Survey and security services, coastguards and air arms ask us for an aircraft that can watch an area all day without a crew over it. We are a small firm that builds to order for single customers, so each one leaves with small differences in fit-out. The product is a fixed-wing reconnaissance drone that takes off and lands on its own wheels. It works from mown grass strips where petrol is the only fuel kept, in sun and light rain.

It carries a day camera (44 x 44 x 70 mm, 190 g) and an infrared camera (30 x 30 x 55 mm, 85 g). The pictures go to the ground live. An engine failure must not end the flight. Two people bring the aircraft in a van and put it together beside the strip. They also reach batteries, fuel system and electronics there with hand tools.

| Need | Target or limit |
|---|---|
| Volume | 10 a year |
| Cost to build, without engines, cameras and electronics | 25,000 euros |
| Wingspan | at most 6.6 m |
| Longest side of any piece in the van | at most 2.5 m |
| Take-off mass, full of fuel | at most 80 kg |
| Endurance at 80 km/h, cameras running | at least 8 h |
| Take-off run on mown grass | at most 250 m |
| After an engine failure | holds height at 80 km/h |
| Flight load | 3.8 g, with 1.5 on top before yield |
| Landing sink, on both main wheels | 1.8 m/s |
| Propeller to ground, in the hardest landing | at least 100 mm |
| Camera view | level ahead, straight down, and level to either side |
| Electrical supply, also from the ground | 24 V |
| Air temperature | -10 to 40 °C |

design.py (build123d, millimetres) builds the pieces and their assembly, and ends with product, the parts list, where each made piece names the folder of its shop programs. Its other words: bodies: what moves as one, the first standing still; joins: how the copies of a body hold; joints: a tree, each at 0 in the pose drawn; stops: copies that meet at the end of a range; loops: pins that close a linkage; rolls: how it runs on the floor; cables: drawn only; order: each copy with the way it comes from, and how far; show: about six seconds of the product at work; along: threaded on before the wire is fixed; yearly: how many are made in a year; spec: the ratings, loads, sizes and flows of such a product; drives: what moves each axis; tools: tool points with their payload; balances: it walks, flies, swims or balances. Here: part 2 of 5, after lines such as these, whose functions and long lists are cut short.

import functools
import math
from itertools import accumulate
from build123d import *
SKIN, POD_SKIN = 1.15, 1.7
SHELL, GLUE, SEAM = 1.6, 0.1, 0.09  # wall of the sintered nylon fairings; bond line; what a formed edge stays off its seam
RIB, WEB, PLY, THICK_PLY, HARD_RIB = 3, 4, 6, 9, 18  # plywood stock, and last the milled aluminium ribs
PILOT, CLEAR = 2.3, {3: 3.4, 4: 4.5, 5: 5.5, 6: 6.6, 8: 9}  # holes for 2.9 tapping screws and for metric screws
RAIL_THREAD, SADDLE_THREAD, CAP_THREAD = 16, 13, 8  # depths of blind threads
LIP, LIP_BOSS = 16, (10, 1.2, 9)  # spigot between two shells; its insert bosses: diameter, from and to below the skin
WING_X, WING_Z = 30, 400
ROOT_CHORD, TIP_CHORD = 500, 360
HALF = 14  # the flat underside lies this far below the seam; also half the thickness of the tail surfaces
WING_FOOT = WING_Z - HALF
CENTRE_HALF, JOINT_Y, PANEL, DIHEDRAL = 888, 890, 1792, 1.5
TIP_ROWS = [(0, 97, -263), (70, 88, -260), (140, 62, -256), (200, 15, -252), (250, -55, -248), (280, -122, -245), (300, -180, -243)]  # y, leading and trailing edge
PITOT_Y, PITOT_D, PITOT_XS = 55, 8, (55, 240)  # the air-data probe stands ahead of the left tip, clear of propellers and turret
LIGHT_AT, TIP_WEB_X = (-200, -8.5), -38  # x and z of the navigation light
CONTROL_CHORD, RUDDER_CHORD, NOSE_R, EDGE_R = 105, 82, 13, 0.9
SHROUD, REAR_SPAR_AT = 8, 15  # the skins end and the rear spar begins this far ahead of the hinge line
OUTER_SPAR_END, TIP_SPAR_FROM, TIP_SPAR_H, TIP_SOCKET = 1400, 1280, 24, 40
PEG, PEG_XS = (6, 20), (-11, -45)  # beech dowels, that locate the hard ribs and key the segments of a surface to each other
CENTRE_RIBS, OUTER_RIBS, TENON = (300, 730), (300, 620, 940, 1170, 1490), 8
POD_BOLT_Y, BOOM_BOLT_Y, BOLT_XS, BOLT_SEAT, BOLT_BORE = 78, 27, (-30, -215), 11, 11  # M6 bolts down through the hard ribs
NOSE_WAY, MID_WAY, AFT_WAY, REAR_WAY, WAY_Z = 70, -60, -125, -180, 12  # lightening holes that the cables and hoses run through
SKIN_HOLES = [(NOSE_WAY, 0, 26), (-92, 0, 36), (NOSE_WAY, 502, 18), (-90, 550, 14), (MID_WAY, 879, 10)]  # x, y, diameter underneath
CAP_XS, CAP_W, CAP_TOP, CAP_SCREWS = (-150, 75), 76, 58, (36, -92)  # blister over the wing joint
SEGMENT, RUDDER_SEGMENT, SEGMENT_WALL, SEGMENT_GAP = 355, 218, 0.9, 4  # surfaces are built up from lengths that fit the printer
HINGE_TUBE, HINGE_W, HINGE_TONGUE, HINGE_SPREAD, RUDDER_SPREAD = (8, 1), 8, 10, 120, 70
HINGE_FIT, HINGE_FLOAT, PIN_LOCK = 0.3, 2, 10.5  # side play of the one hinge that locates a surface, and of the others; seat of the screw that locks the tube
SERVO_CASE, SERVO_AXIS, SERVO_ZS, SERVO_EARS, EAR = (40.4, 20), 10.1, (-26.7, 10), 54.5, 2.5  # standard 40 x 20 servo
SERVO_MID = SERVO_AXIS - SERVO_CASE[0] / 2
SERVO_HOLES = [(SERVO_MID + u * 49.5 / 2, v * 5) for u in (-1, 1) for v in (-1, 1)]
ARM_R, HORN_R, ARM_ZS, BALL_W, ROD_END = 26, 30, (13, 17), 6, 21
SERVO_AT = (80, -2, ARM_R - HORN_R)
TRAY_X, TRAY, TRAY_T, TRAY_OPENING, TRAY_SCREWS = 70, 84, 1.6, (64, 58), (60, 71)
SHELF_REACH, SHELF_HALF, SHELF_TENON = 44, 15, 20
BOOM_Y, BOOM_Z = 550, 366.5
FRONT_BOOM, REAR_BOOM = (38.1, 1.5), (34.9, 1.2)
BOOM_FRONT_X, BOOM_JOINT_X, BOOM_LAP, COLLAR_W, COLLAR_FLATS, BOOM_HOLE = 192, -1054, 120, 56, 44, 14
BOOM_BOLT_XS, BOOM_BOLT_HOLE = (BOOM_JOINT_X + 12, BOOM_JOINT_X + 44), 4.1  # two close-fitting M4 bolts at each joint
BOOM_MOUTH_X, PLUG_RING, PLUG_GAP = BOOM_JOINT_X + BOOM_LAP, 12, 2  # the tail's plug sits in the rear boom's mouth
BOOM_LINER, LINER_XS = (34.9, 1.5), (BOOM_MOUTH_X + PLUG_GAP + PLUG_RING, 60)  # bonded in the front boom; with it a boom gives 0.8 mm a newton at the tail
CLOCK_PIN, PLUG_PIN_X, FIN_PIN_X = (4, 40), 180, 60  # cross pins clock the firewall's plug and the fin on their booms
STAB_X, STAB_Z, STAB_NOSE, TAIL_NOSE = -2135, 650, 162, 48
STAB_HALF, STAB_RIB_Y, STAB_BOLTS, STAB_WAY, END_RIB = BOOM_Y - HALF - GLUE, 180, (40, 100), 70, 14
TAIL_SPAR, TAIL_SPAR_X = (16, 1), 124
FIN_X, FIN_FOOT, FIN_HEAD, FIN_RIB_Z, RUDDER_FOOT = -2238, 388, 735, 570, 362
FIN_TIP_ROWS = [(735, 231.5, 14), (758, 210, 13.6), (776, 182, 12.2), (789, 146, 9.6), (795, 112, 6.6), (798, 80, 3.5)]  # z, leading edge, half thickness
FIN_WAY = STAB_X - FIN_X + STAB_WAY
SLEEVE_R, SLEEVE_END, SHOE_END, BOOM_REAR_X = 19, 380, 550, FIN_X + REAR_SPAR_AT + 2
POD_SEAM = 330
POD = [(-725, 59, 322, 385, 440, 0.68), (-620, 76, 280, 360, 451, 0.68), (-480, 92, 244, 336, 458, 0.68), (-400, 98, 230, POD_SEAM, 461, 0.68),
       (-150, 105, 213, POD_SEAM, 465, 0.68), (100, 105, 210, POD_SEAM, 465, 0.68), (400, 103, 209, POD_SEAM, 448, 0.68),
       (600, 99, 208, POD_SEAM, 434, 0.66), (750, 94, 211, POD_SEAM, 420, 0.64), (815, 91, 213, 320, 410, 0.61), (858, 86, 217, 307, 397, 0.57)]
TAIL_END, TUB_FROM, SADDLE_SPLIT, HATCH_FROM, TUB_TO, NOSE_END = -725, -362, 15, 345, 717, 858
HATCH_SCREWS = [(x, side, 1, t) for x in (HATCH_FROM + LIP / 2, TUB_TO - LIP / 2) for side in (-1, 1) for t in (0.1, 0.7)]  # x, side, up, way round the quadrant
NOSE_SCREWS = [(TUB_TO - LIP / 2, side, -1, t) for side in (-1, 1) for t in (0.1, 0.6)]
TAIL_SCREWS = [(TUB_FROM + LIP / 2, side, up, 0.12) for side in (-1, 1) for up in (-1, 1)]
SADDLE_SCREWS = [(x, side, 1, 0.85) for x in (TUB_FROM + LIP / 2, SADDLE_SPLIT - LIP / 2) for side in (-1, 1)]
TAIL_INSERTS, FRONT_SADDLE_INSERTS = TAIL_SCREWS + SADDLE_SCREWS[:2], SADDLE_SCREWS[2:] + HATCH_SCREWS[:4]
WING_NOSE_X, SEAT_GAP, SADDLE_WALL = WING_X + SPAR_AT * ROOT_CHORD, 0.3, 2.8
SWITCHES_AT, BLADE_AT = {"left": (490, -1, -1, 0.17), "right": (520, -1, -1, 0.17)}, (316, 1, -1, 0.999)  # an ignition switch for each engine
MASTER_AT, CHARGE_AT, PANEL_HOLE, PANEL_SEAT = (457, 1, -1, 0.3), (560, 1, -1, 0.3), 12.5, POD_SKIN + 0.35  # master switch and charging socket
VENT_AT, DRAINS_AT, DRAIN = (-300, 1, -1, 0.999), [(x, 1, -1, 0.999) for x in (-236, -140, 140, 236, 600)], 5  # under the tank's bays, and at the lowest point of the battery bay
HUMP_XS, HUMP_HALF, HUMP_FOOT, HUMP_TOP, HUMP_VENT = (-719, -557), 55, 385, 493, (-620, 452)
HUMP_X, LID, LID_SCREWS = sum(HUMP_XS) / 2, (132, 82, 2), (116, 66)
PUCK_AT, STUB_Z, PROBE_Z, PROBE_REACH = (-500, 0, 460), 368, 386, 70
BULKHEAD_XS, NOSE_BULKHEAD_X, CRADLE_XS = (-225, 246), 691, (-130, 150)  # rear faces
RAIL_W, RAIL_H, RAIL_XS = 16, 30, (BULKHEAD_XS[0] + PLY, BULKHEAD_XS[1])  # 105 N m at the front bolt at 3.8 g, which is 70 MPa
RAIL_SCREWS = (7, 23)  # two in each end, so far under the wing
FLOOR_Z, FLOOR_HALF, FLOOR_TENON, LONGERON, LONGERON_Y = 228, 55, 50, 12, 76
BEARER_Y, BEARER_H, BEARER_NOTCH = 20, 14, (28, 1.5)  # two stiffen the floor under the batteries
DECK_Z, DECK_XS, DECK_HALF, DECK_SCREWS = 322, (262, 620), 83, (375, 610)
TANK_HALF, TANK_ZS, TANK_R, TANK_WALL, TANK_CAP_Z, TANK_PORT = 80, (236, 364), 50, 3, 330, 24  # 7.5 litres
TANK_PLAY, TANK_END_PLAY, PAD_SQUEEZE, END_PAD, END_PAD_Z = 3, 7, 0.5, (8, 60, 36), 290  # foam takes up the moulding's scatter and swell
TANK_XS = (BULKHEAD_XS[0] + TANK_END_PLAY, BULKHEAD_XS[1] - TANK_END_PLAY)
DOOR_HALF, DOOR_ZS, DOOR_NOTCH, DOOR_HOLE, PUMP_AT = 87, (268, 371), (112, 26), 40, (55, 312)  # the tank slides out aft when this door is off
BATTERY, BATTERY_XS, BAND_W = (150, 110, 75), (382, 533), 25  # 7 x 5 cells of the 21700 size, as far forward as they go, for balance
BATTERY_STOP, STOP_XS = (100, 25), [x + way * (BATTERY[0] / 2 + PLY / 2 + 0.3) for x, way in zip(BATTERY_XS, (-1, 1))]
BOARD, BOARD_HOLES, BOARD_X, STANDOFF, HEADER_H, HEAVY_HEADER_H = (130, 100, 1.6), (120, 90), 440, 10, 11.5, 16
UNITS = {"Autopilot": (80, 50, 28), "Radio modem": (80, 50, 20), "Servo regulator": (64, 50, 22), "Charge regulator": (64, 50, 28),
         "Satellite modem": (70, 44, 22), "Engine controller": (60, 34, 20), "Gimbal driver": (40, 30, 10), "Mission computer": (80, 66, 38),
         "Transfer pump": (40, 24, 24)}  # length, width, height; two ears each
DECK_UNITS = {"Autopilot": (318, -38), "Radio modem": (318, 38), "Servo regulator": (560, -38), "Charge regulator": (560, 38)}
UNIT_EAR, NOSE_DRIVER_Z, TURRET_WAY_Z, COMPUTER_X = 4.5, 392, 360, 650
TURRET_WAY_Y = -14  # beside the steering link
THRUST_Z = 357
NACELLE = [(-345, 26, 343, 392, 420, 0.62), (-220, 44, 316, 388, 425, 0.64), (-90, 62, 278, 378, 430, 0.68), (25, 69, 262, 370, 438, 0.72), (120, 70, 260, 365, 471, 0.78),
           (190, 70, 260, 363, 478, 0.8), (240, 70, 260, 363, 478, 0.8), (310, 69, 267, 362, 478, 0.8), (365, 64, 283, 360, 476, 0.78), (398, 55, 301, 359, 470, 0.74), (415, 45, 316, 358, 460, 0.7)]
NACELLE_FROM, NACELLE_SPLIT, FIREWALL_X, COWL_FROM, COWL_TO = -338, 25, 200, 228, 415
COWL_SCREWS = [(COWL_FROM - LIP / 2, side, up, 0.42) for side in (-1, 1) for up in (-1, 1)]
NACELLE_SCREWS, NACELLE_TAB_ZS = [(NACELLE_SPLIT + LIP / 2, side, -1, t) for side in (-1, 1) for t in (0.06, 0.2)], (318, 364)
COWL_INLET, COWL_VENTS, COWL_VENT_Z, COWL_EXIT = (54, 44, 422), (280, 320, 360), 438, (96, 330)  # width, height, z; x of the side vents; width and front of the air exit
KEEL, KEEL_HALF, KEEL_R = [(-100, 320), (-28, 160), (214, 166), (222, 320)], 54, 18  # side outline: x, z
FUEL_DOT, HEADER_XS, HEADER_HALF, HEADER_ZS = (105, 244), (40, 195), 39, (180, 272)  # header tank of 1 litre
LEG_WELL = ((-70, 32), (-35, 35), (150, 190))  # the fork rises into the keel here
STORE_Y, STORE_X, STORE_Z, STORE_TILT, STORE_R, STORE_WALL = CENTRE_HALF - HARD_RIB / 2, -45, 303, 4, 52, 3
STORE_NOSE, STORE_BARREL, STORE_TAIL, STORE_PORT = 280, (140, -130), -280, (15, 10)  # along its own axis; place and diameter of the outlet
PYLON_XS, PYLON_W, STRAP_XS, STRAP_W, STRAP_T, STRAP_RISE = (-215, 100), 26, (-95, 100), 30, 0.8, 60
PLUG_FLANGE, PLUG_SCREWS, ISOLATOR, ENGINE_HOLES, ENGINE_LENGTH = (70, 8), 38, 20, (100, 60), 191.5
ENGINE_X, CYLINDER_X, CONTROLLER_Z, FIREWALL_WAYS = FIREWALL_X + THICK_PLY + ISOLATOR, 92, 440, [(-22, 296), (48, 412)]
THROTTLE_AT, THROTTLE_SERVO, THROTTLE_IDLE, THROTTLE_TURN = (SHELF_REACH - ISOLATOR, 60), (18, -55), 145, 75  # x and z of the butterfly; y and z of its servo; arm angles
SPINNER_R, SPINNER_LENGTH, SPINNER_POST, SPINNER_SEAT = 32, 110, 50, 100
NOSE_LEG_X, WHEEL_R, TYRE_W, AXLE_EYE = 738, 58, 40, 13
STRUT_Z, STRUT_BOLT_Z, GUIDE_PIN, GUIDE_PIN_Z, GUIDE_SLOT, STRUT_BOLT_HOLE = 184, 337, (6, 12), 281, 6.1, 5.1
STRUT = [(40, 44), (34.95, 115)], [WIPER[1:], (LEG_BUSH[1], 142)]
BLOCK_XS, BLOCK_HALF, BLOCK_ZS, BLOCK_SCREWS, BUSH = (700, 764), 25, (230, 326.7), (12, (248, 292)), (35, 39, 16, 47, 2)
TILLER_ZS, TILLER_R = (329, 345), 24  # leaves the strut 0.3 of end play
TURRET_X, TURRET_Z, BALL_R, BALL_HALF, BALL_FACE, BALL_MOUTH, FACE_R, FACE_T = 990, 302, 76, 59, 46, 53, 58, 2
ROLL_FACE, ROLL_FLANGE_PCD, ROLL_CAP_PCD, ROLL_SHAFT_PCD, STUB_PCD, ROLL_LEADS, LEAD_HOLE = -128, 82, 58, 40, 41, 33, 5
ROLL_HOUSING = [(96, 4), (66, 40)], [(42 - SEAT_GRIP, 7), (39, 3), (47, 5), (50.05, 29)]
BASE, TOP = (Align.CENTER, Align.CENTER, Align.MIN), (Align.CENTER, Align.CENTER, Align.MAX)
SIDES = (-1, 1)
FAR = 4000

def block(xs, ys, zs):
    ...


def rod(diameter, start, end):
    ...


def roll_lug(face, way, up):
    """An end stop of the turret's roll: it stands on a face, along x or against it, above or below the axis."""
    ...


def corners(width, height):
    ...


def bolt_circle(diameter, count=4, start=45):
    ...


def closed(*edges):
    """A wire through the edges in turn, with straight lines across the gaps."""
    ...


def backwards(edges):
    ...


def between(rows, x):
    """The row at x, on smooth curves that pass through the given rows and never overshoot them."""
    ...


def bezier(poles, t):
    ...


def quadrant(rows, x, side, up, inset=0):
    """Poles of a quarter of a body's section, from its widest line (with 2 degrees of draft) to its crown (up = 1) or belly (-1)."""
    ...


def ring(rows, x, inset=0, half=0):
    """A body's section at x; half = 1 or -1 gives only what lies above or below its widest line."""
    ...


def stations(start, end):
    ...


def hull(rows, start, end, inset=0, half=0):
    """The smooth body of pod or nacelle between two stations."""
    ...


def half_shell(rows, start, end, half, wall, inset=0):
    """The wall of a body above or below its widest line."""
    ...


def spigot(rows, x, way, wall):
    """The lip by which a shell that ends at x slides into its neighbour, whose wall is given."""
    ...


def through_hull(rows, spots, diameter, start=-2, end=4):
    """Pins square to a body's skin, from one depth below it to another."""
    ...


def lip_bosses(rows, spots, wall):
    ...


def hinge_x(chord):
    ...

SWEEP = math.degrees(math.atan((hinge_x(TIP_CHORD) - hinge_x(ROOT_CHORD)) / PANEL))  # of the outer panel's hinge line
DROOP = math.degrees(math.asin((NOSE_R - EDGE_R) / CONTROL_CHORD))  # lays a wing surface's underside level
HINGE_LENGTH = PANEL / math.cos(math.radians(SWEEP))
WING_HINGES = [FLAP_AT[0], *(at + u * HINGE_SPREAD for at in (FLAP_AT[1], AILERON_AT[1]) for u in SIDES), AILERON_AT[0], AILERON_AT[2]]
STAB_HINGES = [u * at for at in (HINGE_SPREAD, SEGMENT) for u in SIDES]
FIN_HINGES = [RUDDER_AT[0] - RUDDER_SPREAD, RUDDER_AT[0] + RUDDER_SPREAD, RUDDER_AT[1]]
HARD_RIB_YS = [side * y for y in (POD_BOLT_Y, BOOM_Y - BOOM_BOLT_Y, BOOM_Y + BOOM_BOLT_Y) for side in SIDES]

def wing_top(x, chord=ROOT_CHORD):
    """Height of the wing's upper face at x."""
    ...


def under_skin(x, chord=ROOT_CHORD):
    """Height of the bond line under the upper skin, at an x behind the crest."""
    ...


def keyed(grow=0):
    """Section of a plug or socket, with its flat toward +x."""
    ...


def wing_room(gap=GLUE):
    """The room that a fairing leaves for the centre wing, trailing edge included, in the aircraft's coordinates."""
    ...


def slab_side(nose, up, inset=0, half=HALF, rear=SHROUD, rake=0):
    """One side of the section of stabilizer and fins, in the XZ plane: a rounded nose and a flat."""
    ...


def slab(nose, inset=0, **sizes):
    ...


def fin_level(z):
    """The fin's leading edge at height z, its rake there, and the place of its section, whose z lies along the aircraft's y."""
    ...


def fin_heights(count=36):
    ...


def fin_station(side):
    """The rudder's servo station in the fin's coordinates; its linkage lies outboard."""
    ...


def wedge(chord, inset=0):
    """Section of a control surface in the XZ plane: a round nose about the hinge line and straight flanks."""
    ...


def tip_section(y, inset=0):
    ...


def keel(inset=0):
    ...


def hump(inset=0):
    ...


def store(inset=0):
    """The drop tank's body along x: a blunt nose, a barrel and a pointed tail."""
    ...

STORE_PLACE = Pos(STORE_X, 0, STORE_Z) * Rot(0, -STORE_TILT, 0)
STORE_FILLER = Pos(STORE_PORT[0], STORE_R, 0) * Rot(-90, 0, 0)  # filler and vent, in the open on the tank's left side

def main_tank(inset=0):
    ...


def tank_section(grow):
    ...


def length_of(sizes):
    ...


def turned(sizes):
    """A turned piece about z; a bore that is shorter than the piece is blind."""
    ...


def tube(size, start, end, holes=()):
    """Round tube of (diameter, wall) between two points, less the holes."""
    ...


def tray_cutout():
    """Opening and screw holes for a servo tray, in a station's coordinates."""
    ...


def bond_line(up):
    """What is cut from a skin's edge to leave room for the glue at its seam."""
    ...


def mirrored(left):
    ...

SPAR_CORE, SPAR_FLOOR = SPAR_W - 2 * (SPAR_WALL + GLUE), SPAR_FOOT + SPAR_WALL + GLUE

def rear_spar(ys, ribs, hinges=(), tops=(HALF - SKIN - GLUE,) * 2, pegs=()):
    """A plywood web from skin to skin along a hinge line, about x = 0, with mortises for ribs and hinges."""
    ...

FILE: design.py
def rear_spar_top(chord):
    return under_skin(hinge_x(chord) + REAR_SPAR_AT, chord)


def make_centre_rear_spar():
    return rear_spar((-CENTRE_HALF, CENTRE_HALF), [side * y for y in CENTRE_RIBS for side in SIDES], tops=[rear_spar_top(ROOT_CHORD)] * 2, pegs=HARD_RIB_YS)


def make_panel_rear_spar():
    shift = (REAR_SPAR_AT + WEB / 2) * math.tan(math.radians(SWEEP))
    return rear_spar((shift + 0.2, HINGE_LENGTH + shift - 0.2), [y * HINGE_LENGTH / PANEL + shift for y in OUTER_RIBS], WING_HINGES, [rear_spar_top(ROOT_CHORD), rear_spar_top(TIP_CHORD)])


def make_trailing_edge():
    """A length of the centre wing's fixed trailing edge, with a tongue between the skins."""
    inner, front, top = HALF - SKIN - GLUE, REAR_SPAR_AT - GLUE, NOSE_R - 0.5
    with BuildPart() as part:
        with BuildSketch(Plane.XZ):
            Polygon((front, -inner), (front, inner), (SHROUD - 0.3, inner), (SHROUD - 0.3, top + 1.7), (0, top), (-CONTROL_CHORD, 2 * EDGE_R - HALF),
                    (-CONTROL_CHORD, -HALF), (SHROUD - 0.3, -HALF), (SHROUD - 0.3, -inner), align=None)
        extrude(amount=SEGMENT / 2, both=True)
        with BuildSketch(Plane.XZ):
            Polygon((front - SEGMENT_WALL, SEGMENT_WALL - inner), (front - SEGMENT_WALL, top - 1), (0, top - 1), (6 - CONTROL_CHORD, 2.3 - HALF),
                    (6 - CONTROL_CHORD, SEGMENT_WALL - HALF), (0, SEGMENT_WALL - HALF), (SHROUD - 2, SEGMENT_WALL - inner), align=None)
        extrude(amount=SEGMENT / 2 - 1.5, both=True, mode=Mode.SUBTRACT)
        add(rod(12, (-8, -SEGMENT, -1), (-8, SEGMENT, -1)), mode=Mode.SUBTRACT)
    return part.part


def segment(length, chord, droop=0, spread=0):
    """A hollow length of control surface about its hinge line: with one hinge notch, or with two, the horn and the tube's locking screw. Its ends are dowelled and bonded to its neighbours."""
    plays, wall, half = {-spread: HINGE_FIT, spread: HINGE_FLOAT} if spread else {0: HINGE_FLOAT}, 1.5, (length - GLUE) / 2
    horn = (SERVO_AT[1] - ARM_ZS[1], SERVO_AT[1] - ARM_ZS[0])
    ribs = sorted([wall - half, half - wall, *(y + u * (HINGE_W / 2 + play + wall) for y, play in plays.items() for u in SIDES), *((*horn, -4.5, 4.5) if spread else ())])
    lean, bore = Rot(0, -droop, 0), HINGE_TUBE[0] / 2 + GLUE
    with BuildPart() as part:
        extrude(lean * wedge(chord), half, both=True)
        for start, end in zip(ribs[::2], ribs[1::2]):
            extrude(Pos(0, start, 0) * lean * wedge(chord, SEGMENT_WALL), end - start, dir=(0, 1, 0), mode=Mode.SUBTRACT)
        for y, play in plays.items():
            with Locations((-HINGE_TUBE[0] - 0.5, y, 0)):
                Box(3 * NOSE_R, HINGE_W + 2 * play, 3 * NOSE_R, align=(Align.MIN, Align.CENTER, Align.CENTER), mode=Mode.SUBTRACT)
        add(rod(2 * bore, (0, -length, 0), (0, length, 0)), mode=Mode.SUBTRACT)
        chamfer(part.edges().filter_by(GeomType.CIRCLE).filter_by(lambda e: abs(e.radius - bore) < 0.01), 0.5)
        if spread:
            with BuildSketch(Plane.XZ.offset(-horn[0])):
                Polygon((-14, -6), (-44, -4), (-3.2, -HORN_R - 4.4), (4.2, 3.5 - HORN_R), align=None)
                with Locations((0, -HORN_R)):
                    Circle(5.5)
                    Circle(1.55, mode=Mode.SUBTRACT)
            extrude(amount=horn[0] - horn[1])
            add([rod(PILOT, (0, 0, 0), (0, 0, -HALF)), rod(6.2, (0, 0, -PIN_LOCK), (0, 0, -HALF))], mode=Mode.SUBTRACT)
        add([lean * rod(PEG[0] + 2 * GLUE, (x, u * length, 0), (x, u * (half - 2 * wall), 0)) for x in PEG_XS for u in SIDES], mode=Mode.SUBTRACT)
        add(lean * rod(10, (-22, -length, 0), (-22, length, 0)), mode=Mode.SUBTRACT)  # lets the powder out
    return part.part


def make_control_segment():
    return segment(SEGMENT, CONTROL_CHORD)


def make_wing_horn_segment():
    return segment(SEGMENT, CONTROL_CHORD, DROOP, HINGE_SPREAD)


def make_elevator_horn_segment():
    return segment(SEGMENT, CONTROL_CHORD, 0, HINGE_SPREAD)


def make_lower_rudder():
    return segment(RUDDER_SEGMENT, RUDDER_CHORD, 0, RUDDER_SPREAD)


def make_upper_rudder():
    return segment(RUDDER_SEGMENT, RUDDER_CHORD)


def hinge_tube(start, end):
    """The hinge pin of a surface: it goes in dry, and the tip of a screw in its hole keeps it there."""
    return tube(HINGE_TUBE, (0, start, 0), (0, end, 0), [rod(CLEAR[3], (0, 0, 0), (0, 0, -HINGE_TUBE[0]))])


def make_short_hinge_tube():
    return hinge_tube(-0.5 * RUDDER_SEGMENT, 1.5 * RUDDER_SEGMENT)


def make_flap_hinge_tube():
    return hinge_tube(-0.5 * SEGMENT, 1.5 * SEGMENT)


def make_long_hinge_tube():
    return hinge_tube(-1.5 * SEGMENT, 1.5 * SEGMENT)


def make_hinge():
    """An eye for the hinge tube; its tongue is bonded in the rear spar."""
    with BuildPart() as part:
        with BuildSketch(Plane.XZ):
            Circle(7.5)
            Rectangle(REAR_SPAR_AT, 15, align=(Align.MIN, Align.CENTER))
            Rectangle(REAR_SPAR_AT + 10, HINGE_TONGUE, align=(Align.MIN, Align.CENTER))
        extrude(amount=HINGE_W / 2, both=True)
        chamfer(part.edges().group_by(Axis.X)[-1], 1)
        with Locations((REAR_SPAR_AT, 0, 0)):
            Box(1.4, 22, 20, align=(Align.MAX, Align.CENTER, Align.CENTER))
        add(rod(HINGE_TUBE[0] + 0.3, (0, -HINGE_W, 0), (0, HINGE_W, 0)), mode=Mode.SUBTRACT)
        chamfer(part.edges().filter_by(GeomType.CIRCLE).filter_by(lambda e: e.radius < HINGE_W / 2 + 1), 0.8)
    return part.part


SERVO_PLACE = Pos(SERVO_AT) * Rot(90, 0, 0)


def make_servo_tray():
    """The cover of a servo bay; the servo lies on it between two posts, and its arm stands out through the slot."""
    with BuildPart() as part:
        with BuildSketch(Plane.XY.offset(-HALF)):
            with Locations((TRAY_X, 0)):
                RectangleRounded(TRAY, TRAY, 8)
                with Locations(*corners(*TRAY_SCREWS)):
                    Circle(CLEAR[3] / 2, mode=Mode.SUBTRACT)
            with Locations((SERVO_AT[0], SERVO_AT[1] - sum(ARM_ZS) / 2)):
                SlotOverall(42, 6, mode=Mode.SUBTRACT)
        extrude(amount=-TRAY_T)
        with Locations(*[(SERVO_AT[0] + SERVO_MID + u * (SERVO_CASE[0] / 2 + 4.8), SERVO_AT[1], -HALF) for u in SIDES]):
            Box(9, 11, SERVO_CASE[1], align=(Align.CENTER, Align.MIN, Align.MIN))
        add([SERVO_PLACE * rod(PILOT, (x, y, 1), (x, y, -12)) for x, y in SERVO_HOLES], mode=Mode.SUBTRACT)
    return part.part


def make_tray_doubler():
    """A plywood frame inside the skin, that takes the tray's screws."""
    with BuildPart() as part:
        with BuildSketch():
            RectangleRounded(TRAY, TRAY + 4, 8)
            RectangleRounded(*TRAY_OPENING, 4, mode=Mode.SUBTRACT)
            with Locations(*corners(*TRAY_SCREWS)):
                Circle(PILOT / 2, mode=Mode.SUBTRACT)
        extrude(amount=PLY)
    return part.part


def wing_tip():
    """The raked tip; it sits on the end of the spar."""
    span, wall = TIP_ROWS[-1][0], 1.2
    with BuildPart() as part:
        add(Solid.make_loft([tip_section(y) for y in range(0, span + 1, 10)]))
        room = Solid.make_loft([tip_section(y, wall) for y in range(2, span - 50, 10)])
        add(room - block((TIP_WEB_X - wall, TIP_WEB_X), (0, 200), (-50, 50)), mode=Mode.SUBTRACT)
        with Locations((0, 1, SPAR_FLOOR + TIP_SPAR_H / 2)):
            Box(SPAR_CORE + 3.2, TIP_SOCKET - 1, TIP_SPAR_H + 3.2, align=(Align.CENTER, Align.MIN, Align.CENTER))
            Box(SPAR_CORE + 2 * GLUE, 2 * TIP_SOCKET, TIP_SPAR_H + 2 * GLUE, mode=Mode.SUBTRACT)
        add(rod(22, (MID_WAY, -1, 6), (MID_WAY, 3, 6)), mode=Mode.SUBTRACT)
        x, z = LIGHT_AT
        add(rod(4.2, (x, span + 1, z), (x, span - 15, z)), mode=Mode.SUBTRACT)
        add(rod(4, (x, span - 14, z), (x + 30, span - 66, z + 2)), mode=Mode.SUBTRACT)
    return part.part


def make_left_wing_tip():
    """With a socket for the air-data probe, and a hole in the web for its lead."""
    nose = between(TIP_ROWS, PITOT_Y)[1]
    with BuildPart() as part:
        add(wing_tip())
        add(rod(PITOT_D + 4, (PITOT_XS[0] + 2, PITOT_Y, 0), (nose + 6, PITOT_Y, 0)))
        add(rod(PITOT_D + 2 * GLUE, (TIP_WEB_X - 5, PITOT_Y, 0), (nose + 7, PITOT_Y, 0)), mode=Mode.SUBTRACT)
    return part.part


def make_right_wing_tip():
    return mirrored(wing_tip())


def cap_seat(x):
    return round(wing_top(x)) + 3


def make_joint_blister():
    """Covers the bolts of the wing joint; in the wing's coordinates, about y = 0."""
    home = Pos(-WING_X, 0, -WING_Z)
    with BuildPart() as part:
        for inset, mode in ((0, Mode.ADD), (SHELL, Mode.SUBTRACT)):
            with BuildPart(mode=mode) as body:
                with BuildSketch(Plane.XY.offset(WAY_Z - inset)):
                    with Locations((sum(CAP_XS) / 2, 0)):
                        RectangleRounded(CAP_XS[1] - CAP_XS[0] - 2 * inset, CAP_W - 2 * inset, 22 - inset)
                extrude(amount=CAP_TOP - WAY_Z)
                fillet(body.edges().group_by(Axis.Z)[-1], 8 - inset)
        add(home * wing_room(1), mode=Mode.SUBTRACT)
        add([rod(10, (x, 0, WAY_Z), (x, 0, CAP_TOP - 1)) - home * wing_room(0.05) for x in CAP_SCREWS])
        with Locations(*[(x, 0, cap_seat(x)) for x in CAP_SCREWS]):
            Cylinder(3.3, 30, align=BASE, mode=Mode.SUBTRACT)
            Cylinder(CLEAR[3] / 2, 30, align=TOP, mode=Mode.SUBTRACT)
    return part.part


def make_pylon():
    """Carries a drop tank on a saddle; two straps pass through it, and the pocket round the outlet drains to both sides."""
    port = (STORE_PLACE * Pos(STORE_PORT[0], 0, STORE_R)).position
    with BuildPart() as part:
        with BuildSketch(Plane.XY.offset(WING_FOOT)):
            with Locations((sum(PYLON_XS) / 2, 0)):
                SlotOverall(PYLON_XS[1] - PYLON_XS[0], PYLON_W)
        extrude(amount=STORE_Z + 25 - WING_FOOT)
        add(STORE_PLACE * rod(2 * STORE_R, (-300, 0, 0), (300, 0, 0)), mode=Mode.SUBTRACT)
        for x in STRAP_XS:
            add(STORE_PLACE * block((x - STRAP_W / 2 - 0.5, x + STRAP_W / 2 + 0.5), (-20, 20), (STRAP_RISE, STRAP_RISE + 2)), mode=Mode.SUBTRACT)
        with BuildSketch(Plane.XY.offset(WING_FOOT)):
            with Locations((port.X - 30, 0)):
                SlotOverall(96, PYLON_W - 6)
        extrude(amount=-60, mode=Mode.SUBTRACT)
        add(STORE_PLACE * rod(DRAIN, (STORE_PORT[0] - 68, -PYLON_W, STORE_R), (STORE_PORT[0] - 68, PYLON_W, STORE_R)), mode=Mode.SUBTRACT)
        with Locations(*[(WING_X + x, 0, WING_FOOT) for x in BOLT_XS]):
            Hole(3.5, 13)
    return part.part


def make_drop_tank():
    with BuildPart() as part:
        add(store())
        add(store(STORE_WALL), mode=Mode.SUBTRACT)
        with Locations((STORE_PORT[0], 0, STORE_R), STORE_FILLER):
            Hole(STORE_PORT[1] / 2, 10)
    return part.part


# ================================================================ booms and tail
BOOM_HOLE_X = WING_X + SKIN_HOLES[3][0]


def boom_bolt_holes():
    return [rod(BOOM_BOLT_HOLE, (x, 0, -30), (x, 0, 30)) for x in BOOM_BOLT_XS]


def clock_hole(x, z=0):
    return rod(CLOCK_PIN[0] + GLUE, (x, -30, z), (x, 30, z))


def cable_hole(x):
    return rod(BOOM_HOLE, (x, 0, 0), (x, 0, 30))


def make_front_boom():
    return tube(FRONT_BOOM, (BOOM_JOINT_X, 0, 0), (BOOM_FRONT_X, 0, 0), [*boom_bolt_holes(), cable_hole(BOOM_HOLE_X), clock_hole(PLUG_PIN_X)])


def make_boom_liner():
    """Doubles the front boom's wall; the socket's ring stops on its rear end."""
    return tube(BOOM_LINER, (LINER_XS[0], 0, 0), (LINER_XS[1], 0, 0), [cable_hole(BOOM_HOLE_X)])


def make_rear_boom():
    return tube(REAR_BOOM, (BOOM_REAR_X, 0, 0), (BOOM_MOUTH_X, 0, 0), [*boom_bolt_holes(), cable_hole(FIN_X + FIN_WAY), clock_hole(FIN_X + FIN_PIN_X)])


def plug_ring(boom, length, bolts=()):
    """Centres and clocks a plug or a socket in a boom."""
    with BuildPart() as part:
        Cylinder(boom[0] / 2 - boom[1] - 1.5 * GLUE, length, align=BASE)
        chamfer(part.edges().filter_by(GeomType.CIRCLE), 0.5)
        extrude(keyed(GLUE), length, dir=(0, 0, 1), mode=Mode.SUBTRACT)
        for z in bolts:
            add(rod(BOOM_BOLT_HOLE, (-30, 0, z), (30, 0, z)), mode=Mode.SUBTRACT)
    return part.part


def make_socket_ring():
    return plug_ring(FRONT_BOOM, PLUG_RING)


def make_plug_ring():
    """Fills the rear boom over the whole lap, so that the bolts neither crush its wall nor bear on it alone."""
    return plug_ring(REAR_BOOM, BOOM_LAP, [BOOM_MOUTH_X - x for x in BOOM_BOLT_XS])


def make_boom_collar():
    """Rings the mouth of the front boom, and gives the joint's bolts flat seats."""
    with BuildPart() as part:
        Cylinder(23, COLLAR_W, rotation=(0, 90, 0))
        chamfer(part.edges().filter_by(GeomType.CIRCLE), 1.5)
        Box(COLLAR_W, 50, COLLAR_FLATS, mode=Mode.INTERSECT)
        Cylinder(FRONT_BOOM[0] / 2 + GLUE, COLLAR_W, rotation=(0, 90, 0), mode=Mode.SUBTRACT)
        with Locations(*[(x - BOOM_JOINT_X - COLLAR_W / 2, 0, 0) for x in BOOM_BOLT_XS]):
            Cylinder(CLEAR[4] / 2, 50, mode=Mode.SUBTRACT)
    return part.part


def stab_skin(up):
    section = closed(*slab_side(STAB_NOSE, up), *backwards(slab_side(STAB_NOSE, up, SKIN)))
    with BuildPart() as part:
        extrude(Face(section), STAB_HALF - GLUE, both=True)
        add(bond_line(up), mode=Mode.SUBTRACT)
        if up < 0:
            add(tray_cutout(), mode=Mode.SUBTRACT)
    return part.part


def make_stabilizer_upper_skin():
    return stab_skin(1)


def make_stabilizer_lower_skin():
    return stab_skin(-1)


def tail_rib(nose, thickness, holes, rake=0, tenon=True):
    """A rib of stabilizer or fin about y = 0, with holes of (x, diameter) and one for the spar."""
    rear = REAR_SPAR_AT + WEB + GLUE
    with BuildPart() as part:
        extrude(Face(slab(nose, SKIN + GLUE, rear=rear, rake=rake)), thickness / 2, both=True)
        if tenon:
            with Locations((rear, 0, 0)):
                Box(2 * WEB, thickness, TENON)
        with BuildSketch(Plane.XZ):
            for x, d in [(TAIL_SPAR_X, TAIL_SPAR[0] + 2 * GLUE), *holes]:
                with Locations((x, 0)):
                    Circle(d / 2)
        extrude(amount=thickness, both=True, mode=Mode.SUBTRACT)
    return part.part


def make_stabilizer_rib():
    return tail_rib(STAB_NOSE, RIB, [(x, 17) for x in (STAB_WAY, *STAB_BOLTS)])


def make_stabilizer_end_rib():
    """Takes the two bolts that come through the fin; its outer face is +y."""
    with BuildPart() as part:
        add(tail_rib(STAB_NOSE, END_RIB, [(STAB_WAY, 17)], tenon=False))
        add([rod(5, (x, END_RIB, 0), (x, END_RIB / 2 - 10, 0)) for x in STAB_BOLTS], mode=Mode.SUBTRACT)
    return part.part


def make_stabilizer_spar():
    return tube(TAIL_SPAR, (0, -STAB_HALF, 0), (0, STAB_HALF, 0))


def make_stabilizer_rear_spar():
    return rear_spar((-STAB_HALF, STAB_HALF), [side * STAB_RIB_Y for side in SIDES], STAB_HINGES)


def fin_skin_holes(face):
    return [(STAB_X - FIN_X + x, CLEAR[4]) for x in STAB_BOLTS] + [(FIN_WAY, 12)] * (face < 0)


def fin_skin(face):
    """The left fin's outboard (1) or inboard (-1) skin."""
    levels = [fin_level(z) for z in fin_heights()]
    with BuildPart() as part:
        add(Solid.make_loft([place * closed(*slab_side(nose, face), *backwards(slab_side(nose, face, SKIN, rake=rake))) for nose, rake, place in levels]))
        add(block((0, FAR), sorted((face * SEAM, face * 20)), (FIN_FOOT + GLUE, FIN_HEAD - GLUE)), mode=Mode.INTERSECT)
        add([rod(d, (x, -20, STAB_Z), (x, 20, STAB_Z)) for x, d in fin_skin_holes(face)], mode=Mode.SUBTRACT)
        if face > 0:
            add(fin_station(1) * tray_cutout(), mode=Mode.SUBTRACT)
    return part.part


def make_left_fin_outer_skin():
    return fin_skin(1)


def make_left_fin_inner_skin():
    return fin_skin(-1)


def make_right_fin_outer_skin():
    return mirrored(fin_skin(1))


def make_right_fin_inner_skin():
    return mirrored(fin_skin(-1))


def make_fin_rib():
    nose, rake, _ = fin_level(FIN_RIB_Z + RIB / 2)
    return tail_rib(nose, RIB, [(x, 17) for x in (50, 85, FIN_WAY, 210, 240)], rake)


def make_fin_block():
    """The rib that the stabilizer is bolted to; its z lies across the fin, and the cable turns inside it."""
    nose, rake, _ = fin_level(STAB_Z + END_RIB / 2)
    with BuildPart() as part:
        add(tail_rib(nose, END_RIB, [(x, 21) for x in (36, 62, 88, 228)], rake, tenon=False))
        with Locations(*[(STAB_X - FIN_X + x, 0, 0) for x in STAB_BOLTS]):
            Cylinder(CLEAR[4] / 2, 2 * HALF, mode=Mode.SUBTRACT)
        with Locations((FIN_WAY, -3, 0)):
            Box(14, END_RIB, 2 * HALF, mode=Mode.SUBTRACT)
    return part.part


def make_fin_spar():
    return tube(TAIL_SPAR, (0, 0, BOOM_Z + SLEEVE_R), (0, 0, STAB_Z + END_RIB / 2))


def make_fin_rear_spar():
    return rear_spar((FIN_FOOT, FIN_HEAD), [FIN_RIB_Z], FIN_HINGES)


def make_fin_tip():
    level = lambda z: Pos(0, 0, z) * Rot(-90, 0, 0)
    nose, rake, _ = fin_level(FIN_HEAD)
    with BuildPart() as part:
        add(Solid.make_loft([level(z) * slab(x, half=half, rear=REAR_SPAR_AT) for z, x, half in FIN_TIP_ROWS]))
        extrude(Face(level(FIN_HEAD) * slab(nose, SKIN + GLUE, rear=REAR_SPAR_AT + WEB + 0.3, rake=rake)), 10, dir=(0, 0, -1))
        rows = [(FIN_HEAD - 11, nose - 6, HALF - 2.6), (FIN_HEAD + 1, nose - 8, HALF - 2.6), (FIN_HEAD + 3, nose - 9, HALF - 1.3), *((z, x - 7, half - 1.3) for z, x, half in FIN_TIP_ROWS[1:-1])]
        add(Solid.make_loft([level(z) * slab(x, half=half, rear=REAR_SPAR_AT + WEB + 2) for z, x, half in rows], ruled=True), mode=Mode.SUBTRACT)
    return part.part


def fin_foot(start, end):
    """A sleeve on the boom, with a neck that rises to the fin's skins."""
    nose, _, place = fin_level(FIN_FOOT)
    with BuildPart() as part:
        add(rod(2 * SLEEVE_R, (start, 0, BOOM_Z), (end, 0, BOOM_Z)))
        chamfer(part.edges().group_by(Axis.X)[-1 if end == SHOE_END else 0], 0.6)
        extrude(Face(place * slab(nose, rear=start)) & block((start, end), (-20, 20), (0, FAR)), FIN_FOOT - BOOM_Z, dir=(0, 0, -1))
        add(rod(REAR_BOOM[0] + 2 * GLUE, (BOOM_REAR_X - FIN_X, 0, BOOM_Z), (SHOE_END, 0, BOOM_Z)), mode=Mode.SUBTRACT)
    return part.part


def make_fin_socket():
    inner, tongue = HALF - SKIN - GLUE, (32, SLEEVE_END - 10)
    with BuildPart() as part:
        add(fin_foot(REAR_SPAR_AT, SLEEVE_END))
        with BuildSketch(Plane.XY.offset(FIN_FOOT)):
            with Locations((sum(tongue) / 2, 0)):
                RectangleRounded(tongue[1] - tongue[0], 2 * inner, 6)
                RectangleRounded(tongue[1] - tongue[0] - 2.4, 2 * inner - 2.4, 4.8, mode=Mode.SUBTRACT)
        extrude(amount=10)
        with Locations((TAIL_SPAR_X, 0, FIN_FOOT)):
            Cylinder(inner - 0.6, 34, align=BASE)
        sleeve = rod(2 * SLEEVE_R, (0, 0, BOOM_Z), (SLEEVE_END, 0, BOOM_Z))
        pockets = ((tongue[0] + 6, TAIL_SPAR_X - inner), (TAIL_SPAR_X + inner, tongue[1] - 6))  # in the neck, to keep the tail light
        add([block(xs, (1.2 - inner, inner - 1.2), (BOOM_Z, FIN_FOOT + 1)) - sleeve for xs in pockets], mode=Mode.SUBTRACT)
        add(rod(TAIL_SPAR[0] + 2 * GLUE, (TAIL_SPAR_X, 0, BOOM_Z + SLEEVE_R), (TAIL_SPAR_X, 0, FIN_FOOT + 40)), mode=Mode.SUBTRACT)
        add([rod(BOOM_HOLE, (FIN_WAY, 0, BOOM_Z), (FIN_WAY, 0, FIN_FOOT + 1)), clock_hole(FIN_PIN_X, BOOM_Z)], mode=Mode.SUBTRACT)
    return part.part


def make_fin_shoe():
    return fin_foot(SLEEVE_END, SHOE_END)


# ================================================================ pod
TUB_HOLES = {CLEAR[3]: [spot for spot in NOSE_SCREWS + TAIL_SCREWS if spot[2] < 0], DRAIN: DRAINS_AT, CLEAR[6]: [*SWITCHES_AT.values(), BLADE_AT, VENT_AT], PANEL_HOLE: [MASTER_AT, CHARGE_AT]}


def make_pod_tub():
    with BuildPart() as part:
        add(half_shell(POD, TUB_FROM + GLUE, TUB_TO - GLUE, -1, POD_SKIN))
        split(bisect_by=Plane.XY.offset(POD_SEAM - SEAM), keep=Keep.BOTTOM)
        for diameter, spots in TUB_HOLES.items():
            add(through_hull(POD, spots, diameter), mode=Mode.SUBTRACT)
    return part.part


def make_hatch():
    with BuildPart() as part:
        add(half_shell(POD, HATCH_FROM + 0.3, TUB_TO - 0.3, 1, POD_SKIN))
        add(through_hull(POD, HATCH_SCREWS, CLEAR[3]), mode=Mode.SUBTRACT)
    return part.part


def make_front_saddle():
    """The pod's top round the wing's leading edge; the hatch and the rear saddle rest on its lips."""
    with BuildPart() as part:
        add(half_shell(POD, SADDLE_SPLIT - LIP, SADDLE_SPLIT + 4, 1, SHELL, POD_SKIN + 0.15))
        split(bisect_by=Plane.XY.offset(WING_Z + wing_top(0) + 3))
        add(half_shell(POD, SADDLE_SPLIT, HATCH_FROM, 1, SADDLE_WALL))
        add([wing_room(2 * SEAM), block((0, WING_NOSE_X + GLUE), (-200, 200), (0, WING_Z))], mode=Mode.SUBTRACT)
        add(half_shell(POD, HATCH_FROM - 4, HATCH_FROM + LIP, 1, SHELL, POD_SKIN + 0.15))
        add(lip_bosses(POD, FRONT_SADDLE_INSERTS, POD_SKIN))
        add(through_hull(POD, FRONT_SADDLE_INSERTS, 4, end=14), mode=Mode.SUBTRACT)
    return part.part


def make_rear_saddle():
    """The pod's top behind the wing's crest: it comes off to reach the wing's rear bolts."""
    with BuildPart() as part:
        add(half_shell(POD, TUB_FROM + 0.3, SADDLE_SPLIT - 0.3, 1, POD_SKIN))
        add(wing_room(0.6), mode=Mode.SUBTRACT)
        split(bisect_by=Plane.XY.offset(WING_FOOT + 0.5))
        add(through_hull(POD, SADDLE_SCREWS, CLEAR[3]), mode=Mode.SUBTRACT)
    return part.part

def make_left_wing_seat():
    """The pod's side between the tub and the wing."""
    with BuildPart() as part:
        add(half_shell(POD, TUB_FROM + GLUE, WING_NOSE_X, 1, POD_SKIN))
        add(block((TUB_FROM, WING_NOSE_X), (0, 200), (POD_SEAM + SEAM, WING_Z)), mode=Mode.INTERSECT)
        add([wing_room(SEAT_GAP), block((TUB_FROM, BULKHEAD_XS[0]), (0, 200), (WING_FOOT - SEAT_GAP, FAR))], mode=Mode.SUBTRACT)
        add(through_hull(POD, TAIL_SCREWS[-1:], CLEAR[3]), mode=Mode.SUBTRACT)
    return part.part


def make_right_wing_seat():
    return mirrored(make_left_wing_seat())


def make_tail_cone():
    """The pod's end, with the hump for the satellite modem and seats for two antennas."""
    x, _, z = PUCK_AT
    with BuildPart() as part:
        add(hull(POD, TAIL_END, TUB_FROM))
        add(hump())
        add(hull(POD, TAIL_END + 2, TUB_FROM, SHELL), mode=Mode.SUBTRACT)
        add(hump(SHELL), mode=Mode.SUBTRACT)
        add(spigot(POD, TUB_FROM, 1, POD_SKIN))
        add(lip_bosses(POD, TAIL_INSERTS, POD_SKIN))
        add(through_hull(POD, TAIL_INSERTS, 4, end=14), mode=Mode.SUBTRACT)
        add(rod(40, (x, 0, z - 7), (x, 0, z)))
        add([rod(CLEAR[6], (x, 0, z - 8), (x, 0, z)), rod(CLEAR[6], (TAIL_END, 0, STUB_Z), (TAIL_END + 3, 0, STUB_Z))], mode=Mode.SUBTRACT)
        with Locations((HUMP_X, 0, HUMP_TOP - 1)):
            with Locations(*corners(*LID_SCREWS)):
                Cylinder(5, 8, align=TOP)
                Cylinder(2, 20, mode=Mode.SUBTRACT)
        with BuildSketch(Plane.XY.offset(HUMP_TOP)):
            with Locations((HUMP_X, 0)):
                RectangleRounded(LID[0] - 32, LID[1] - 24, 6)
        extrude(amount=-4, mode=Mode.SUBTRACT)
        with BuildSketch(Plane.XZ):
            with Locations(HUMP_VENT):
                SlotOverall(32, 14, rotation=90)
        extrude(amount=HUMP_HALF + 1, both=True, mode=Mode.SUBTRACT)
    return part.part


def ear_xs(unit):
    return [u * (UNITS[unit][0] / 2 + UNIT_EAR) for u in SIDES]


LID_POST = 8


def make_hump_lid():
    with BuildPart() as part:
        with BuildSketch():
            RectangleRounded(*LID[:2], 12)
            with Locations(*corners(*LID_SCREWS)):
                Circle(CLEAR[3] / 2, mode=Mode.SUBTRACT)
        extrude(amount=LID[2])
        with Locations(*[(x, 0, 0) for x in ear_xs("Satellite modem")]):
            Cylinder(4, LID_POST, align=TOP)
            Cylinder(PILOT / 2, LID_POST, align=TOP, mode=Mode.SUBTRACT)
    return part.part


def make_nose_cap():
    """Carries the turret on its front wall; the slot underneath lets it slide over the nose leg."""
    screws, wall = NOSE_SCREWS + [spot for spot in HATCH_SCREWS if spot[0] > HATCH_FROM + LIP], 8
    with BuildPart() as part:
        add(hull(POD, TUB_TO, NOSE_END))
        add(hull(POD, TUB_TO, NOSE_END - wall, 2.5), mode=Mode.SUBTRACT)
        add(spigot(POD, TUB_TO, -1, POD_SKIN))
        add(lip_bosses(POD, screws, POD_SKIN))
        add(through_hull(POD, screws, 4, end=14), mode=Mode.SUBTRACT)
        with BuildSketch(Plane.YZ.offset(NOSE_END)):
            with Locations((0, TURRET_Z)):
                Circle(ROLL_HOUSING[0][1][0] / 2 + 0.2)
                with Locations(*bolt_circle(ROLL_FLANGE_PCD)):
                    Circle(2.5)
            with Locations((0, PROBE_Z)):
                Circle(3 + GLUE)
        extrude(amount=-wall - 1, mode=Mode.SUBTRACT)
        with BuildSketch(Plane.XY.offset(STRUT_Z)):
            with Locations((NOSE_LEG_X - 25, 0)):
                SlotCenterToCenter(50, STRUT[0][0][0] + 4)
        extrude(amount=BLOCK_ZS[0] - STRUT_Z, mode=Mode.SUBTRACT)
        add(roll_lug((NOSE_END, 0, TURRET_Z), 1, 1))
    return part.part


def former(x, thickness, rows=POD, wall=POD_SKIN, top=FAR):
    """A plate that fills a body's section over all of its thickness."""
    narrow = min((x, x + thickness), key=lambda at: Face(ring(rows, at, wall)).area)
    with BuildPart() as part:
        extrude(Face(ring(rows, narrow, wall + 1.5 * GLUE)).translate((x - narrow, 0, 0)), thickness, dir=(1, 0, 0))
        add(block((x, x + thickness), (-200, 200), (top, FAR + 1)), mode=Mode.SUBTRACT)
    return part.part


def frame_mortises(x):
    """Openings in a bulkhead for the floor and the two longerons."""
    holes = [(0, FLOOR_Z + PLY / 2 + GLUE, FLOOR_TENON, PLY + 2 * GLUE), *((side * LONGERON_Y, DECK_Z - LONGERON / 2, LONGERON, LONGERON) for side in SIDES)]
    return [block((x - 1, x + 20), (y - w / 2 - GLUE, y + w / 2 + GLUE), (z - h / 2 - GLUE, z + h / 2 + GLUE)) for y, z, w, h in holes]


def rail_screws(drops=RAIL_SCREWS):
    return [(side * POD_BOLT_Y, WING_FOOT - drop) for side in SIDES for drop in drops]


def make_rear_bulkhead():
    return cradle(BULKHEAD_XS[0], screwed=True)


def make_front_bulkhead():
    """Walls the tank off from the batteries; only the cables' window is open, above the tank's top."""
    x = BULKHEAD_XS[1]
    with BuildPart() as part:
        add(former(x, PLY, top=POD_SEAM - 1))
        add(former(x, PLY, wall=SADDLE_WALL))
        with BuildSketch(Plane.YZ.offset(x)):
            with Locations(*rail_screws()):
                Circle(CLEAR[6] / 2)
            with Locations((0, WING_FOOT)):
                RectangleRounded(104, 40, 6, align=(Align.CENTER, Align.MIN))
        extrude(amount=PLY, mode=Mode.SUBTRACT)
        add(frame_mortises(x), mode=Mode.SUBTRACT)
    return part.part


def cradle(x, screwed=False):
    """A hoop round the tank, notched for the cables that run over it; the rails lie in notches, or are screwed to its face."""
    with BuildPart() as part:
        add(former(x, PLY, top=WING_FOOT - GLUE))
        with BuildSketch(Plane.YZ.offset(x)):
            with Locations((0, sum(TANK_ZS) / 2)):
                RectangleRounded(*tank_section(TANK_PLAY))
            if screwed:
                with Locations(*rail_screws()):
                    Circle(CLEAR[6] / 2)
            else:
                with Locations(*[(side * POD_BOLT_Y, WING_FOOT) for side in SIDES]):
                    Rectangle(RAIL_W + 2 * GLUE, 2 * (RAIL_H + GLUE))
            with Locations((0, WING_FOOT)):
                RectangleRounded(104, 26, 4)
        extrude(amount=PLY, mode=Mode.SUBTRACT)
    return part.part


def make_tank_door():
    """Keeps the tank in its hoops and carries the transfer pumps; it hangs on the rails' lower screws, and is reached with the tail cone off."""
    with BuildPart() as part:
        with BuildSketch(Plane.YZ.offset(BULKHEAD_XS[0])) as outline:
            with Locations((0, DOOR_ZS[0])):
                Rectangle(2 * DOOR_HALF, DOOR_ZS[1] - DOOR_ZS[0], align=(Align.CENTER, Align.MIN))
            fillet(outline.vertices().group_by(Axis.Y)[0], 30)
            with Locations((0, DOOR_ZS[1])):
                RectangleRounded(*DOOR_NOTCH, 6, mode=Mode.SUBTRACT)
            pumps = [(side * PUMP_AT[0], PUMP_AT[1] + ear) for side in SIDES for ear in ear_xs("Transfer pump")]
            for spots, d in ((rail_screws(RAIL_SCREWS[1:]), CLEAR[6]), ([(0, TANK_CAP_Z)], DOOR_HOLE), (pumps, PILOT)):
                with Locations(*spots):
                    Circle(d / 2, mode=Mode.SUBTRACT)
        extrude(amount=-PLY)
    return part.part


def make_rear_cradle():
    return cradle(CRADLE_XS[0])


def make_front_cradle():
    return cradle(CRADLE_XS[1])


STEERING_SERVO = Pos(NOSE_BULKHEAD_X - SHELF_REACH, HORN_R - ARM_R, TILLER_ZS[1] - ARM_ZS[1]) * Rot(0, 0, 180)
THROTTLE_PLACE = Pos(ENGINE_X + THROTTLE_AT[0], THROTTLE_SERVO[0], THRUST_Z + THROTTLE_SERVO[1]) * Rot(-90, 0, 0)


def shelf_mortise(servo):
    return servo * block((-SHELF_REACH - 20, 1 - SHELF_REACH), (-SHELF_TENON / 2 - GLUE, SHELF_TENON / 2 + GLUE), (-PLY - 3 * GLUE, GLUE))


def make_nose_bulkhead():
    with BuildPart() as part:
        add(former(NOSE_BULKHEAD_X, THICK_PLY))
        add([*frame_mortises(NOSE_BULKHEAD_X), shelf_mortise(STEERING_SERVO)], mode=Mode.SUBTRACT)
        with BuildSketch(Plane.YZ.offset(NOSE_BULKHEAD_X)):
            with Locations(*[(side * BLOCK_SCREWS[0], z) for side in SIDES for z in BLOCK_SCREWS[1]]):
                Circle(CLEAR[5] / 2)
            with Locations((HORN_R - 2, TILLER_ZS[1] + 3)):
                SlotOverall(22, 14)
            with Locations((TURRET_WAY_Y, TURRET_WAY_Z)):
                SlotOverall(44, 18)
            with Locations(*[(y, NOSE_DRIVER_Z) for y in ear_xs("Gimbal driver")]):
                Circle(PILOT / 2)
        extrude(amount=THICK_PLY, mode=Mode.SUBTRACT)
    return part.part


def make_servo_shelf():
    """Holds a servo off a bulkhead; in the servo's coordinates."""
    with BuildPart() as part:
        with BuildSketch():
            with Locations((-SHELF_REACH, 0)):
                Rectangle(SHELF_REACH + 22, 2 * SHELF_HALF, align=(Align.MIN, Align.CENTER))
                Rectangle(THICK_PLY, SHELF_TENON, align=(Align.MAX, Align.CENTER))
            with Locations((SERVO_MID, 0)):
                Rectangle(SERVO_CASE[0] + 0.5, SERVO_CASE[1] + 0.5, mode=Mode.SUBTRACT)
            with Locations(*SERVO_HOLES):
                Circle(PILOT / 2, mode=Mode.SUBTRACT)
        extrude(amount=-PLY)
    return part.part


def make_wing_rail():
    """Takes two of the wing's bolts, and is screwed between the tank's bulkheads."""
    with BuildPart() as part:
        with Locations((RAIL_XS[0], 0, 0)):
            Box(RAIL_XS[1] - RAIL_XS[0], RAIL_W, RAIL_H, align=(Align.MIN, Align.CENTER, Align.MAX))
        add([tapped(6, (WING_X + x, 0, 0), (0, 0, -1), SADDLE_THREAD) for x in BOLT_XS], mode=Mode.SUBTRACT)
        add([tapped(6, (x, 0, -drop), (way, 0, 0), RAIL_THREAD) for x, way in zip(RAIL_XS, (1, -1)) for drop in RAIL_SCREWS], mode=Mode.SUBTRACT)
    return part.part


PITCH = {3: 0.5, 4: 0.7, 5: 0.8, 6: 1, 8: 1.25, 10: 1.5, 12: 1}  # the M12 of panel switches is fine


def tapped(size, at, way, depth):
    """A blind tapped hole: the thread, and three pitches of tap drill beyond it."""
    at, way = Vector(at), Vector(way)
    return rod(size, at - way, at + way * depth) + rod(size - PITCH[size], at, at + way * (depth + 3 * PITCH[size]))


def make_battery_floor():
    start, end = BULKHEAD_XS[1] + PLY, NOSE_BULKHEAD_X
    with BuildPart() as part:
        with BuildSketch():
            with Locations((start, 0)):
                Rectangle(end - start, 2 * FLOOR_HALF, align=(Align.MIN, Align.CENTER))
            with Locations((start - PLY, 0)):
                Rectangle(end - start + PLY + THICK_PLY, FLOOR_TENON, align=(Align.MIN, Align.CENTER))
            with Locations(*[(COMPUTER_X, y) for y in ear_xs("Mission computer")]):
                Circle(PILOT / 2, mode=Mode.SUBTRACT)
            with Locations(*[(x, 0) for x in STOP_XS]):
                Rectangle(PLY + 2 * GLUE, FLOOR_TENON + 2 * GLUE, mode=Mode.SUBTRACT)
            with Locations((BLADE_AT[0] - 36, 0)):
                Circle(16, mode=Mode.SUBTRACT)
        extrude(amount=PLY)
    return part.part


def make_floor_bearer():
    """Bonded on edge under the floor, from bulkhead to bulkhead; the batteries' straps pass its notches."""
    start = BULKHEAD_XS[1] + PLY + GLUE
    with BuildPart() as part:
        with BuildSketch(Plane.XZ):
            with Locations((start, 0)):
                Rectangle(NOSE_BULKHEAD_X - GLUE - start, BEARER_H, align=(Align.MIN, Align.MAX))
            with Locations(*[(x, 0) for x in BATTERY_XS]):
                Rectangle(*BEARER_NOTCH, align=(Align.CENTER, Align.MAX), mode=Mode.SUBTRACT)
        extrude(amount=THICK_PLY / 2, both=True)
    return part.part


def make_battery_stop():
    """Stands in the floor, and keeps the batteries from sliding in a hard landing."""
    with BuildPart() as part:
        with BuildSketch(Plane.YZ) as side:
            Rectangle(*BATTERY_STOP, align=(Align.CENTER, Align.MIN))
            fillet(side.vertices().group_by(Axis.Y)[-1], 8)
            Rectangle(FLOOR_TENON, PLY, align=(Align.CENTER, Align.MAX))
        extrude(amount=PLY / 2, both=True)
    return part.part


def tub_side(x, z):
    """y of the bond line inside the tub's left wall."""
    poles = quadrant(POD, x, 1, -1, POD_SKIN + 1.5 * GLUE)
    return min((bezier(poles, k / 1000) for k in range(1001)), key=lambda p: abs(p.Z - z)).Y


def make_longeron():
    """A sill from bulkhead to bulkhead: it carries the deck, and its outer edge is bonded to the tub and keeps the rim under the hatch from buckling."""
    start, end = BULKHEAD_XS[1] + PLY + GLUE, NOSE_BULKHEAD_X - GLUE
    edge = [(x, tub_side(x, DECK_Z - LONGERON) - LONGERON_Y) for x in stations(start, end)]
    with BuildPart() as part:
        with BuildSketch():
            with BuildLine():
                Spline(*edge)
                Polyline(edge[-1], (end, -LONGERON / 2), (start, -LONGERON / 2), edge[0])
            make_face()
            with Locations((BULKHEAD_XS[1], 0)):
                Rectangle(NOSE_BULKHEAD_X + THICK_PLY - BULKHEAD_XS[1], LONGERON, align=(Align.MIN, Align.CENTER))
        extrude(amount=LONGERON / 2, both=True)
        with Locations(*[(x, 0, LONGERON / 2) for x in DECK_SCREWS]):
            Hole(PILOT / 2)
    return part.part


DECK_WAYS = [(BOARD_X - 30, 66), (BOARD_X + 30, 66), (DECK_XS[0] + 14, 0), (BOARD_X + 30, -66)]


def make_avionics_deck():
    with BuildPart() as part:
        with BuildSketch():
            with Locations((sum(DECK_XS) / 2, 0)):
                RectangleRounded(DECK_XS[1] - DECK_XS[0], 2 * DECK_HALF, 4)
            with Locations(*[(x, side * LONGERON_Y) for x in DECK_SCREWS for side in SIDES], *[(BOARD_X + x, y) for x, y in corners(*BOARD_HOLES)]):
                Circle(CLEAR[3] / 2, mode=Mode.SUBTRACT)
            with Locations(*[(x + ear, y) for unit, (x, y) in DECK_UNITS.items() for ear in ear_xs(unit)]):
                Circle(PILOT / 2, mode=Mode.SUBTRACT)
            with Locations(*DECK_WAYS):
                SlotOverall(20, 16, rotation=0, mode=Mode.SUBTRACT)
        extrude(amount=PLY)
    return part.part


def make_main_tank():
    with BuildPart() as part:
        add(main_tank())
        add(main_tank(TANK_WALL), mode=Mode.SUBTRACT)
        with Locations(Plane((TANK_XS[0], 0, TANK_CAP_Z), z_dir=(-1, 0, 0))):
            Hole(TANK_PORT / 2, 10)
    return part.part


def make_power_board():
    with BuildPart() as part:
        with BuildSketch():
            Rectangle(*BOARD[:2])
            with Locations(*corners(*BOARD_HOLES)):
                Circle(1.6, mode=Mode.SUBTRACT)
        extrude(amount=BOARD[2])
    return part.part


# ================================================================ nacelles; in the aircraft's x and z, about y = 0
def nacelle_shell(start, end):
    within = block((start, end), (-100, 100), (0, FAR))
    with BuildPart() as part:
        add(hull(NACELLE, start, end))
        add(keel() & within)
        add(hull(NACELLE, start, end, SHELL), mode=Mode.SUBTRACT)
        add(keel(SHELL), mode=Mode.SUBTRACT)
        add(block(*LEG_WELL), mode=Mode.SUBTRACT)
    return part.part


def nacelle_half(side):
    """Rests on the firewall and is screwed to the nacelle's tail and the cowl; it comes off sideways to reach header tank, leg and engine controller."""
    with BuildPart() as part:
        add(nacelle_shell(NACELLE_SPLIT, COWL_FROM))
        add(wing_room(0.8), mode=Mode.SUBTRACT)
        add(through_hull(NACELLE, COWL_SCREWS + NACELLE_SCREWS, CLEAR[3]), mode=Mode.SUBTRACT)
        add(rod(10, (FUEL_DOT[0], -KEEL_HALF - 1, FUEL_DOT[1]), (FUEL_DOT[0], 0, FUEL_DOT[1])), mode=Mode.SUBTRACT)
        split(bisect_by=Plane((0, side * 0.15, 0), z_dir=(0, side, 0)))
    return part.part


def make_nacelle_front():
    return nacelle_half(-1)


def make_nacelle_door():
    return nacelle_half(1)


def make_nacelle_tail():
    """Fairs gear mount and boom under the wing."""
    with BuildPart() as part:
        add(nacelle_shell(NACELLE_FROM, NACELLE_SPLIT))
        split(bisect_by=Plane.XY.offset(WING_FOOT - GLUE), keep=Keep.BOTTOM)
        add(spigot(NACELLE, NACELLE_SPLIT, 1, SHELL) & block((0, 100), (-100, 100), NACELLE_TAB_ZS))
        add(lip_bosses(NACELLE, NACELLE_SCREWS, SHELL))
        add(through_hull(NACELLE, NACELLE_SCREWS, 4, end=14), mode=Mode.SUBTRACT)
    return part.part


def cowl_vents():
    with BuildPart() as part:
        with BuildSketch(Plane.XZ):
            with Locations(*[(x, COWL_VENT_Z) for x in COWL_VENTS]):
                SlotOverall(30, 15, rotation=-15)
        extrude(amount=80, both=True)
    return part.part


def make_cowl():
    """Cooling air enters above the spinner and at the side vents, and leaves with the exhaust underneath."""
    with BuildPart() as part:
        add(hull(NACELLE, COWL_FROM, COWL_TO))
        add(hull(NACELLE, COWL_FROM, COWL_TO - 2, SHELL), mode=Mode.SUBTRACT)
        add(spigot(NACELLE, COWL_FROM, -1, SHELL))
        add(lip_bosses(NACELLE, COWL_SCREWS, SHELL))
        add(through_hull(NACELLE, COWL_SCREWS, 4, end=14), mode=Mode.SUBTRACT)
        with BuildSketch(Plane.YZ.offset(COWL_TO)):
            with Locations((0, THRUST_Z)):
                Circle(SPINNER_R - 2)
            with Locations((0, COWL_INLET[2])):
                RectangleRounded(*COWL_INLET[:2], 14)
        extrude(amount=-12, mode=Mode.SUBTRACT)
        add(cowl_vents(), mode=Mode.SUBTRACT)
        with BuildSketch(Plane.XY.offset(THRUST_Z - 60)):
            with Locations((COWL_EXIT[1], 0)):
                RectangleRounded(150, COWL_EXIT[0], 24, align=(Align.MAX, Align.CENTER))
        extrude(amount=-60, mode=Mode.SUBTRACT)
    return part.part


def make_firewall():
    with BuildPart() as part:
        add(former(FIREWALL_X, THICK_PLY, NACELLE, SHELL))
        add(shelf_mortise(THROTTLE_PLACE), mode=Mode.SUBTRACT)
        with BuildSketch(Plane.YZ.offset(FIREWALL_X)):
            for z, spots, d in ((BOOM_Z, corners(PLUG_SCREWS, PLUG_SCREWS), CLEAR[5]), (THRUST_Z, corners(*ENGINE_HOLES), CLEAR[6]), (0, FIREWALL_WAYS, 18),
                                (CONTROLLER_Z, [(y, 0) for y in ear_xs("Engine controller")], PILOT)):
                with Locations(*[(y, z + up) for y, up in spots]):
                    Circle(d / 2)
        extrude(amount=THICK_PLY, mode=Mode.SUBTRACT)
    return part.part


def drilled(sizes, spots, diameter, depth=None):
    """A turned piece with holes along its axis, from z = 0."""
    with BuildPart() as part:
        add(turned(sizes))
        with Locations(*spots):
            Cylinder(diameter / 2, depth or length_of(sizes), align=BASE, mode=Mode.SUBTRACT)
    return part.part
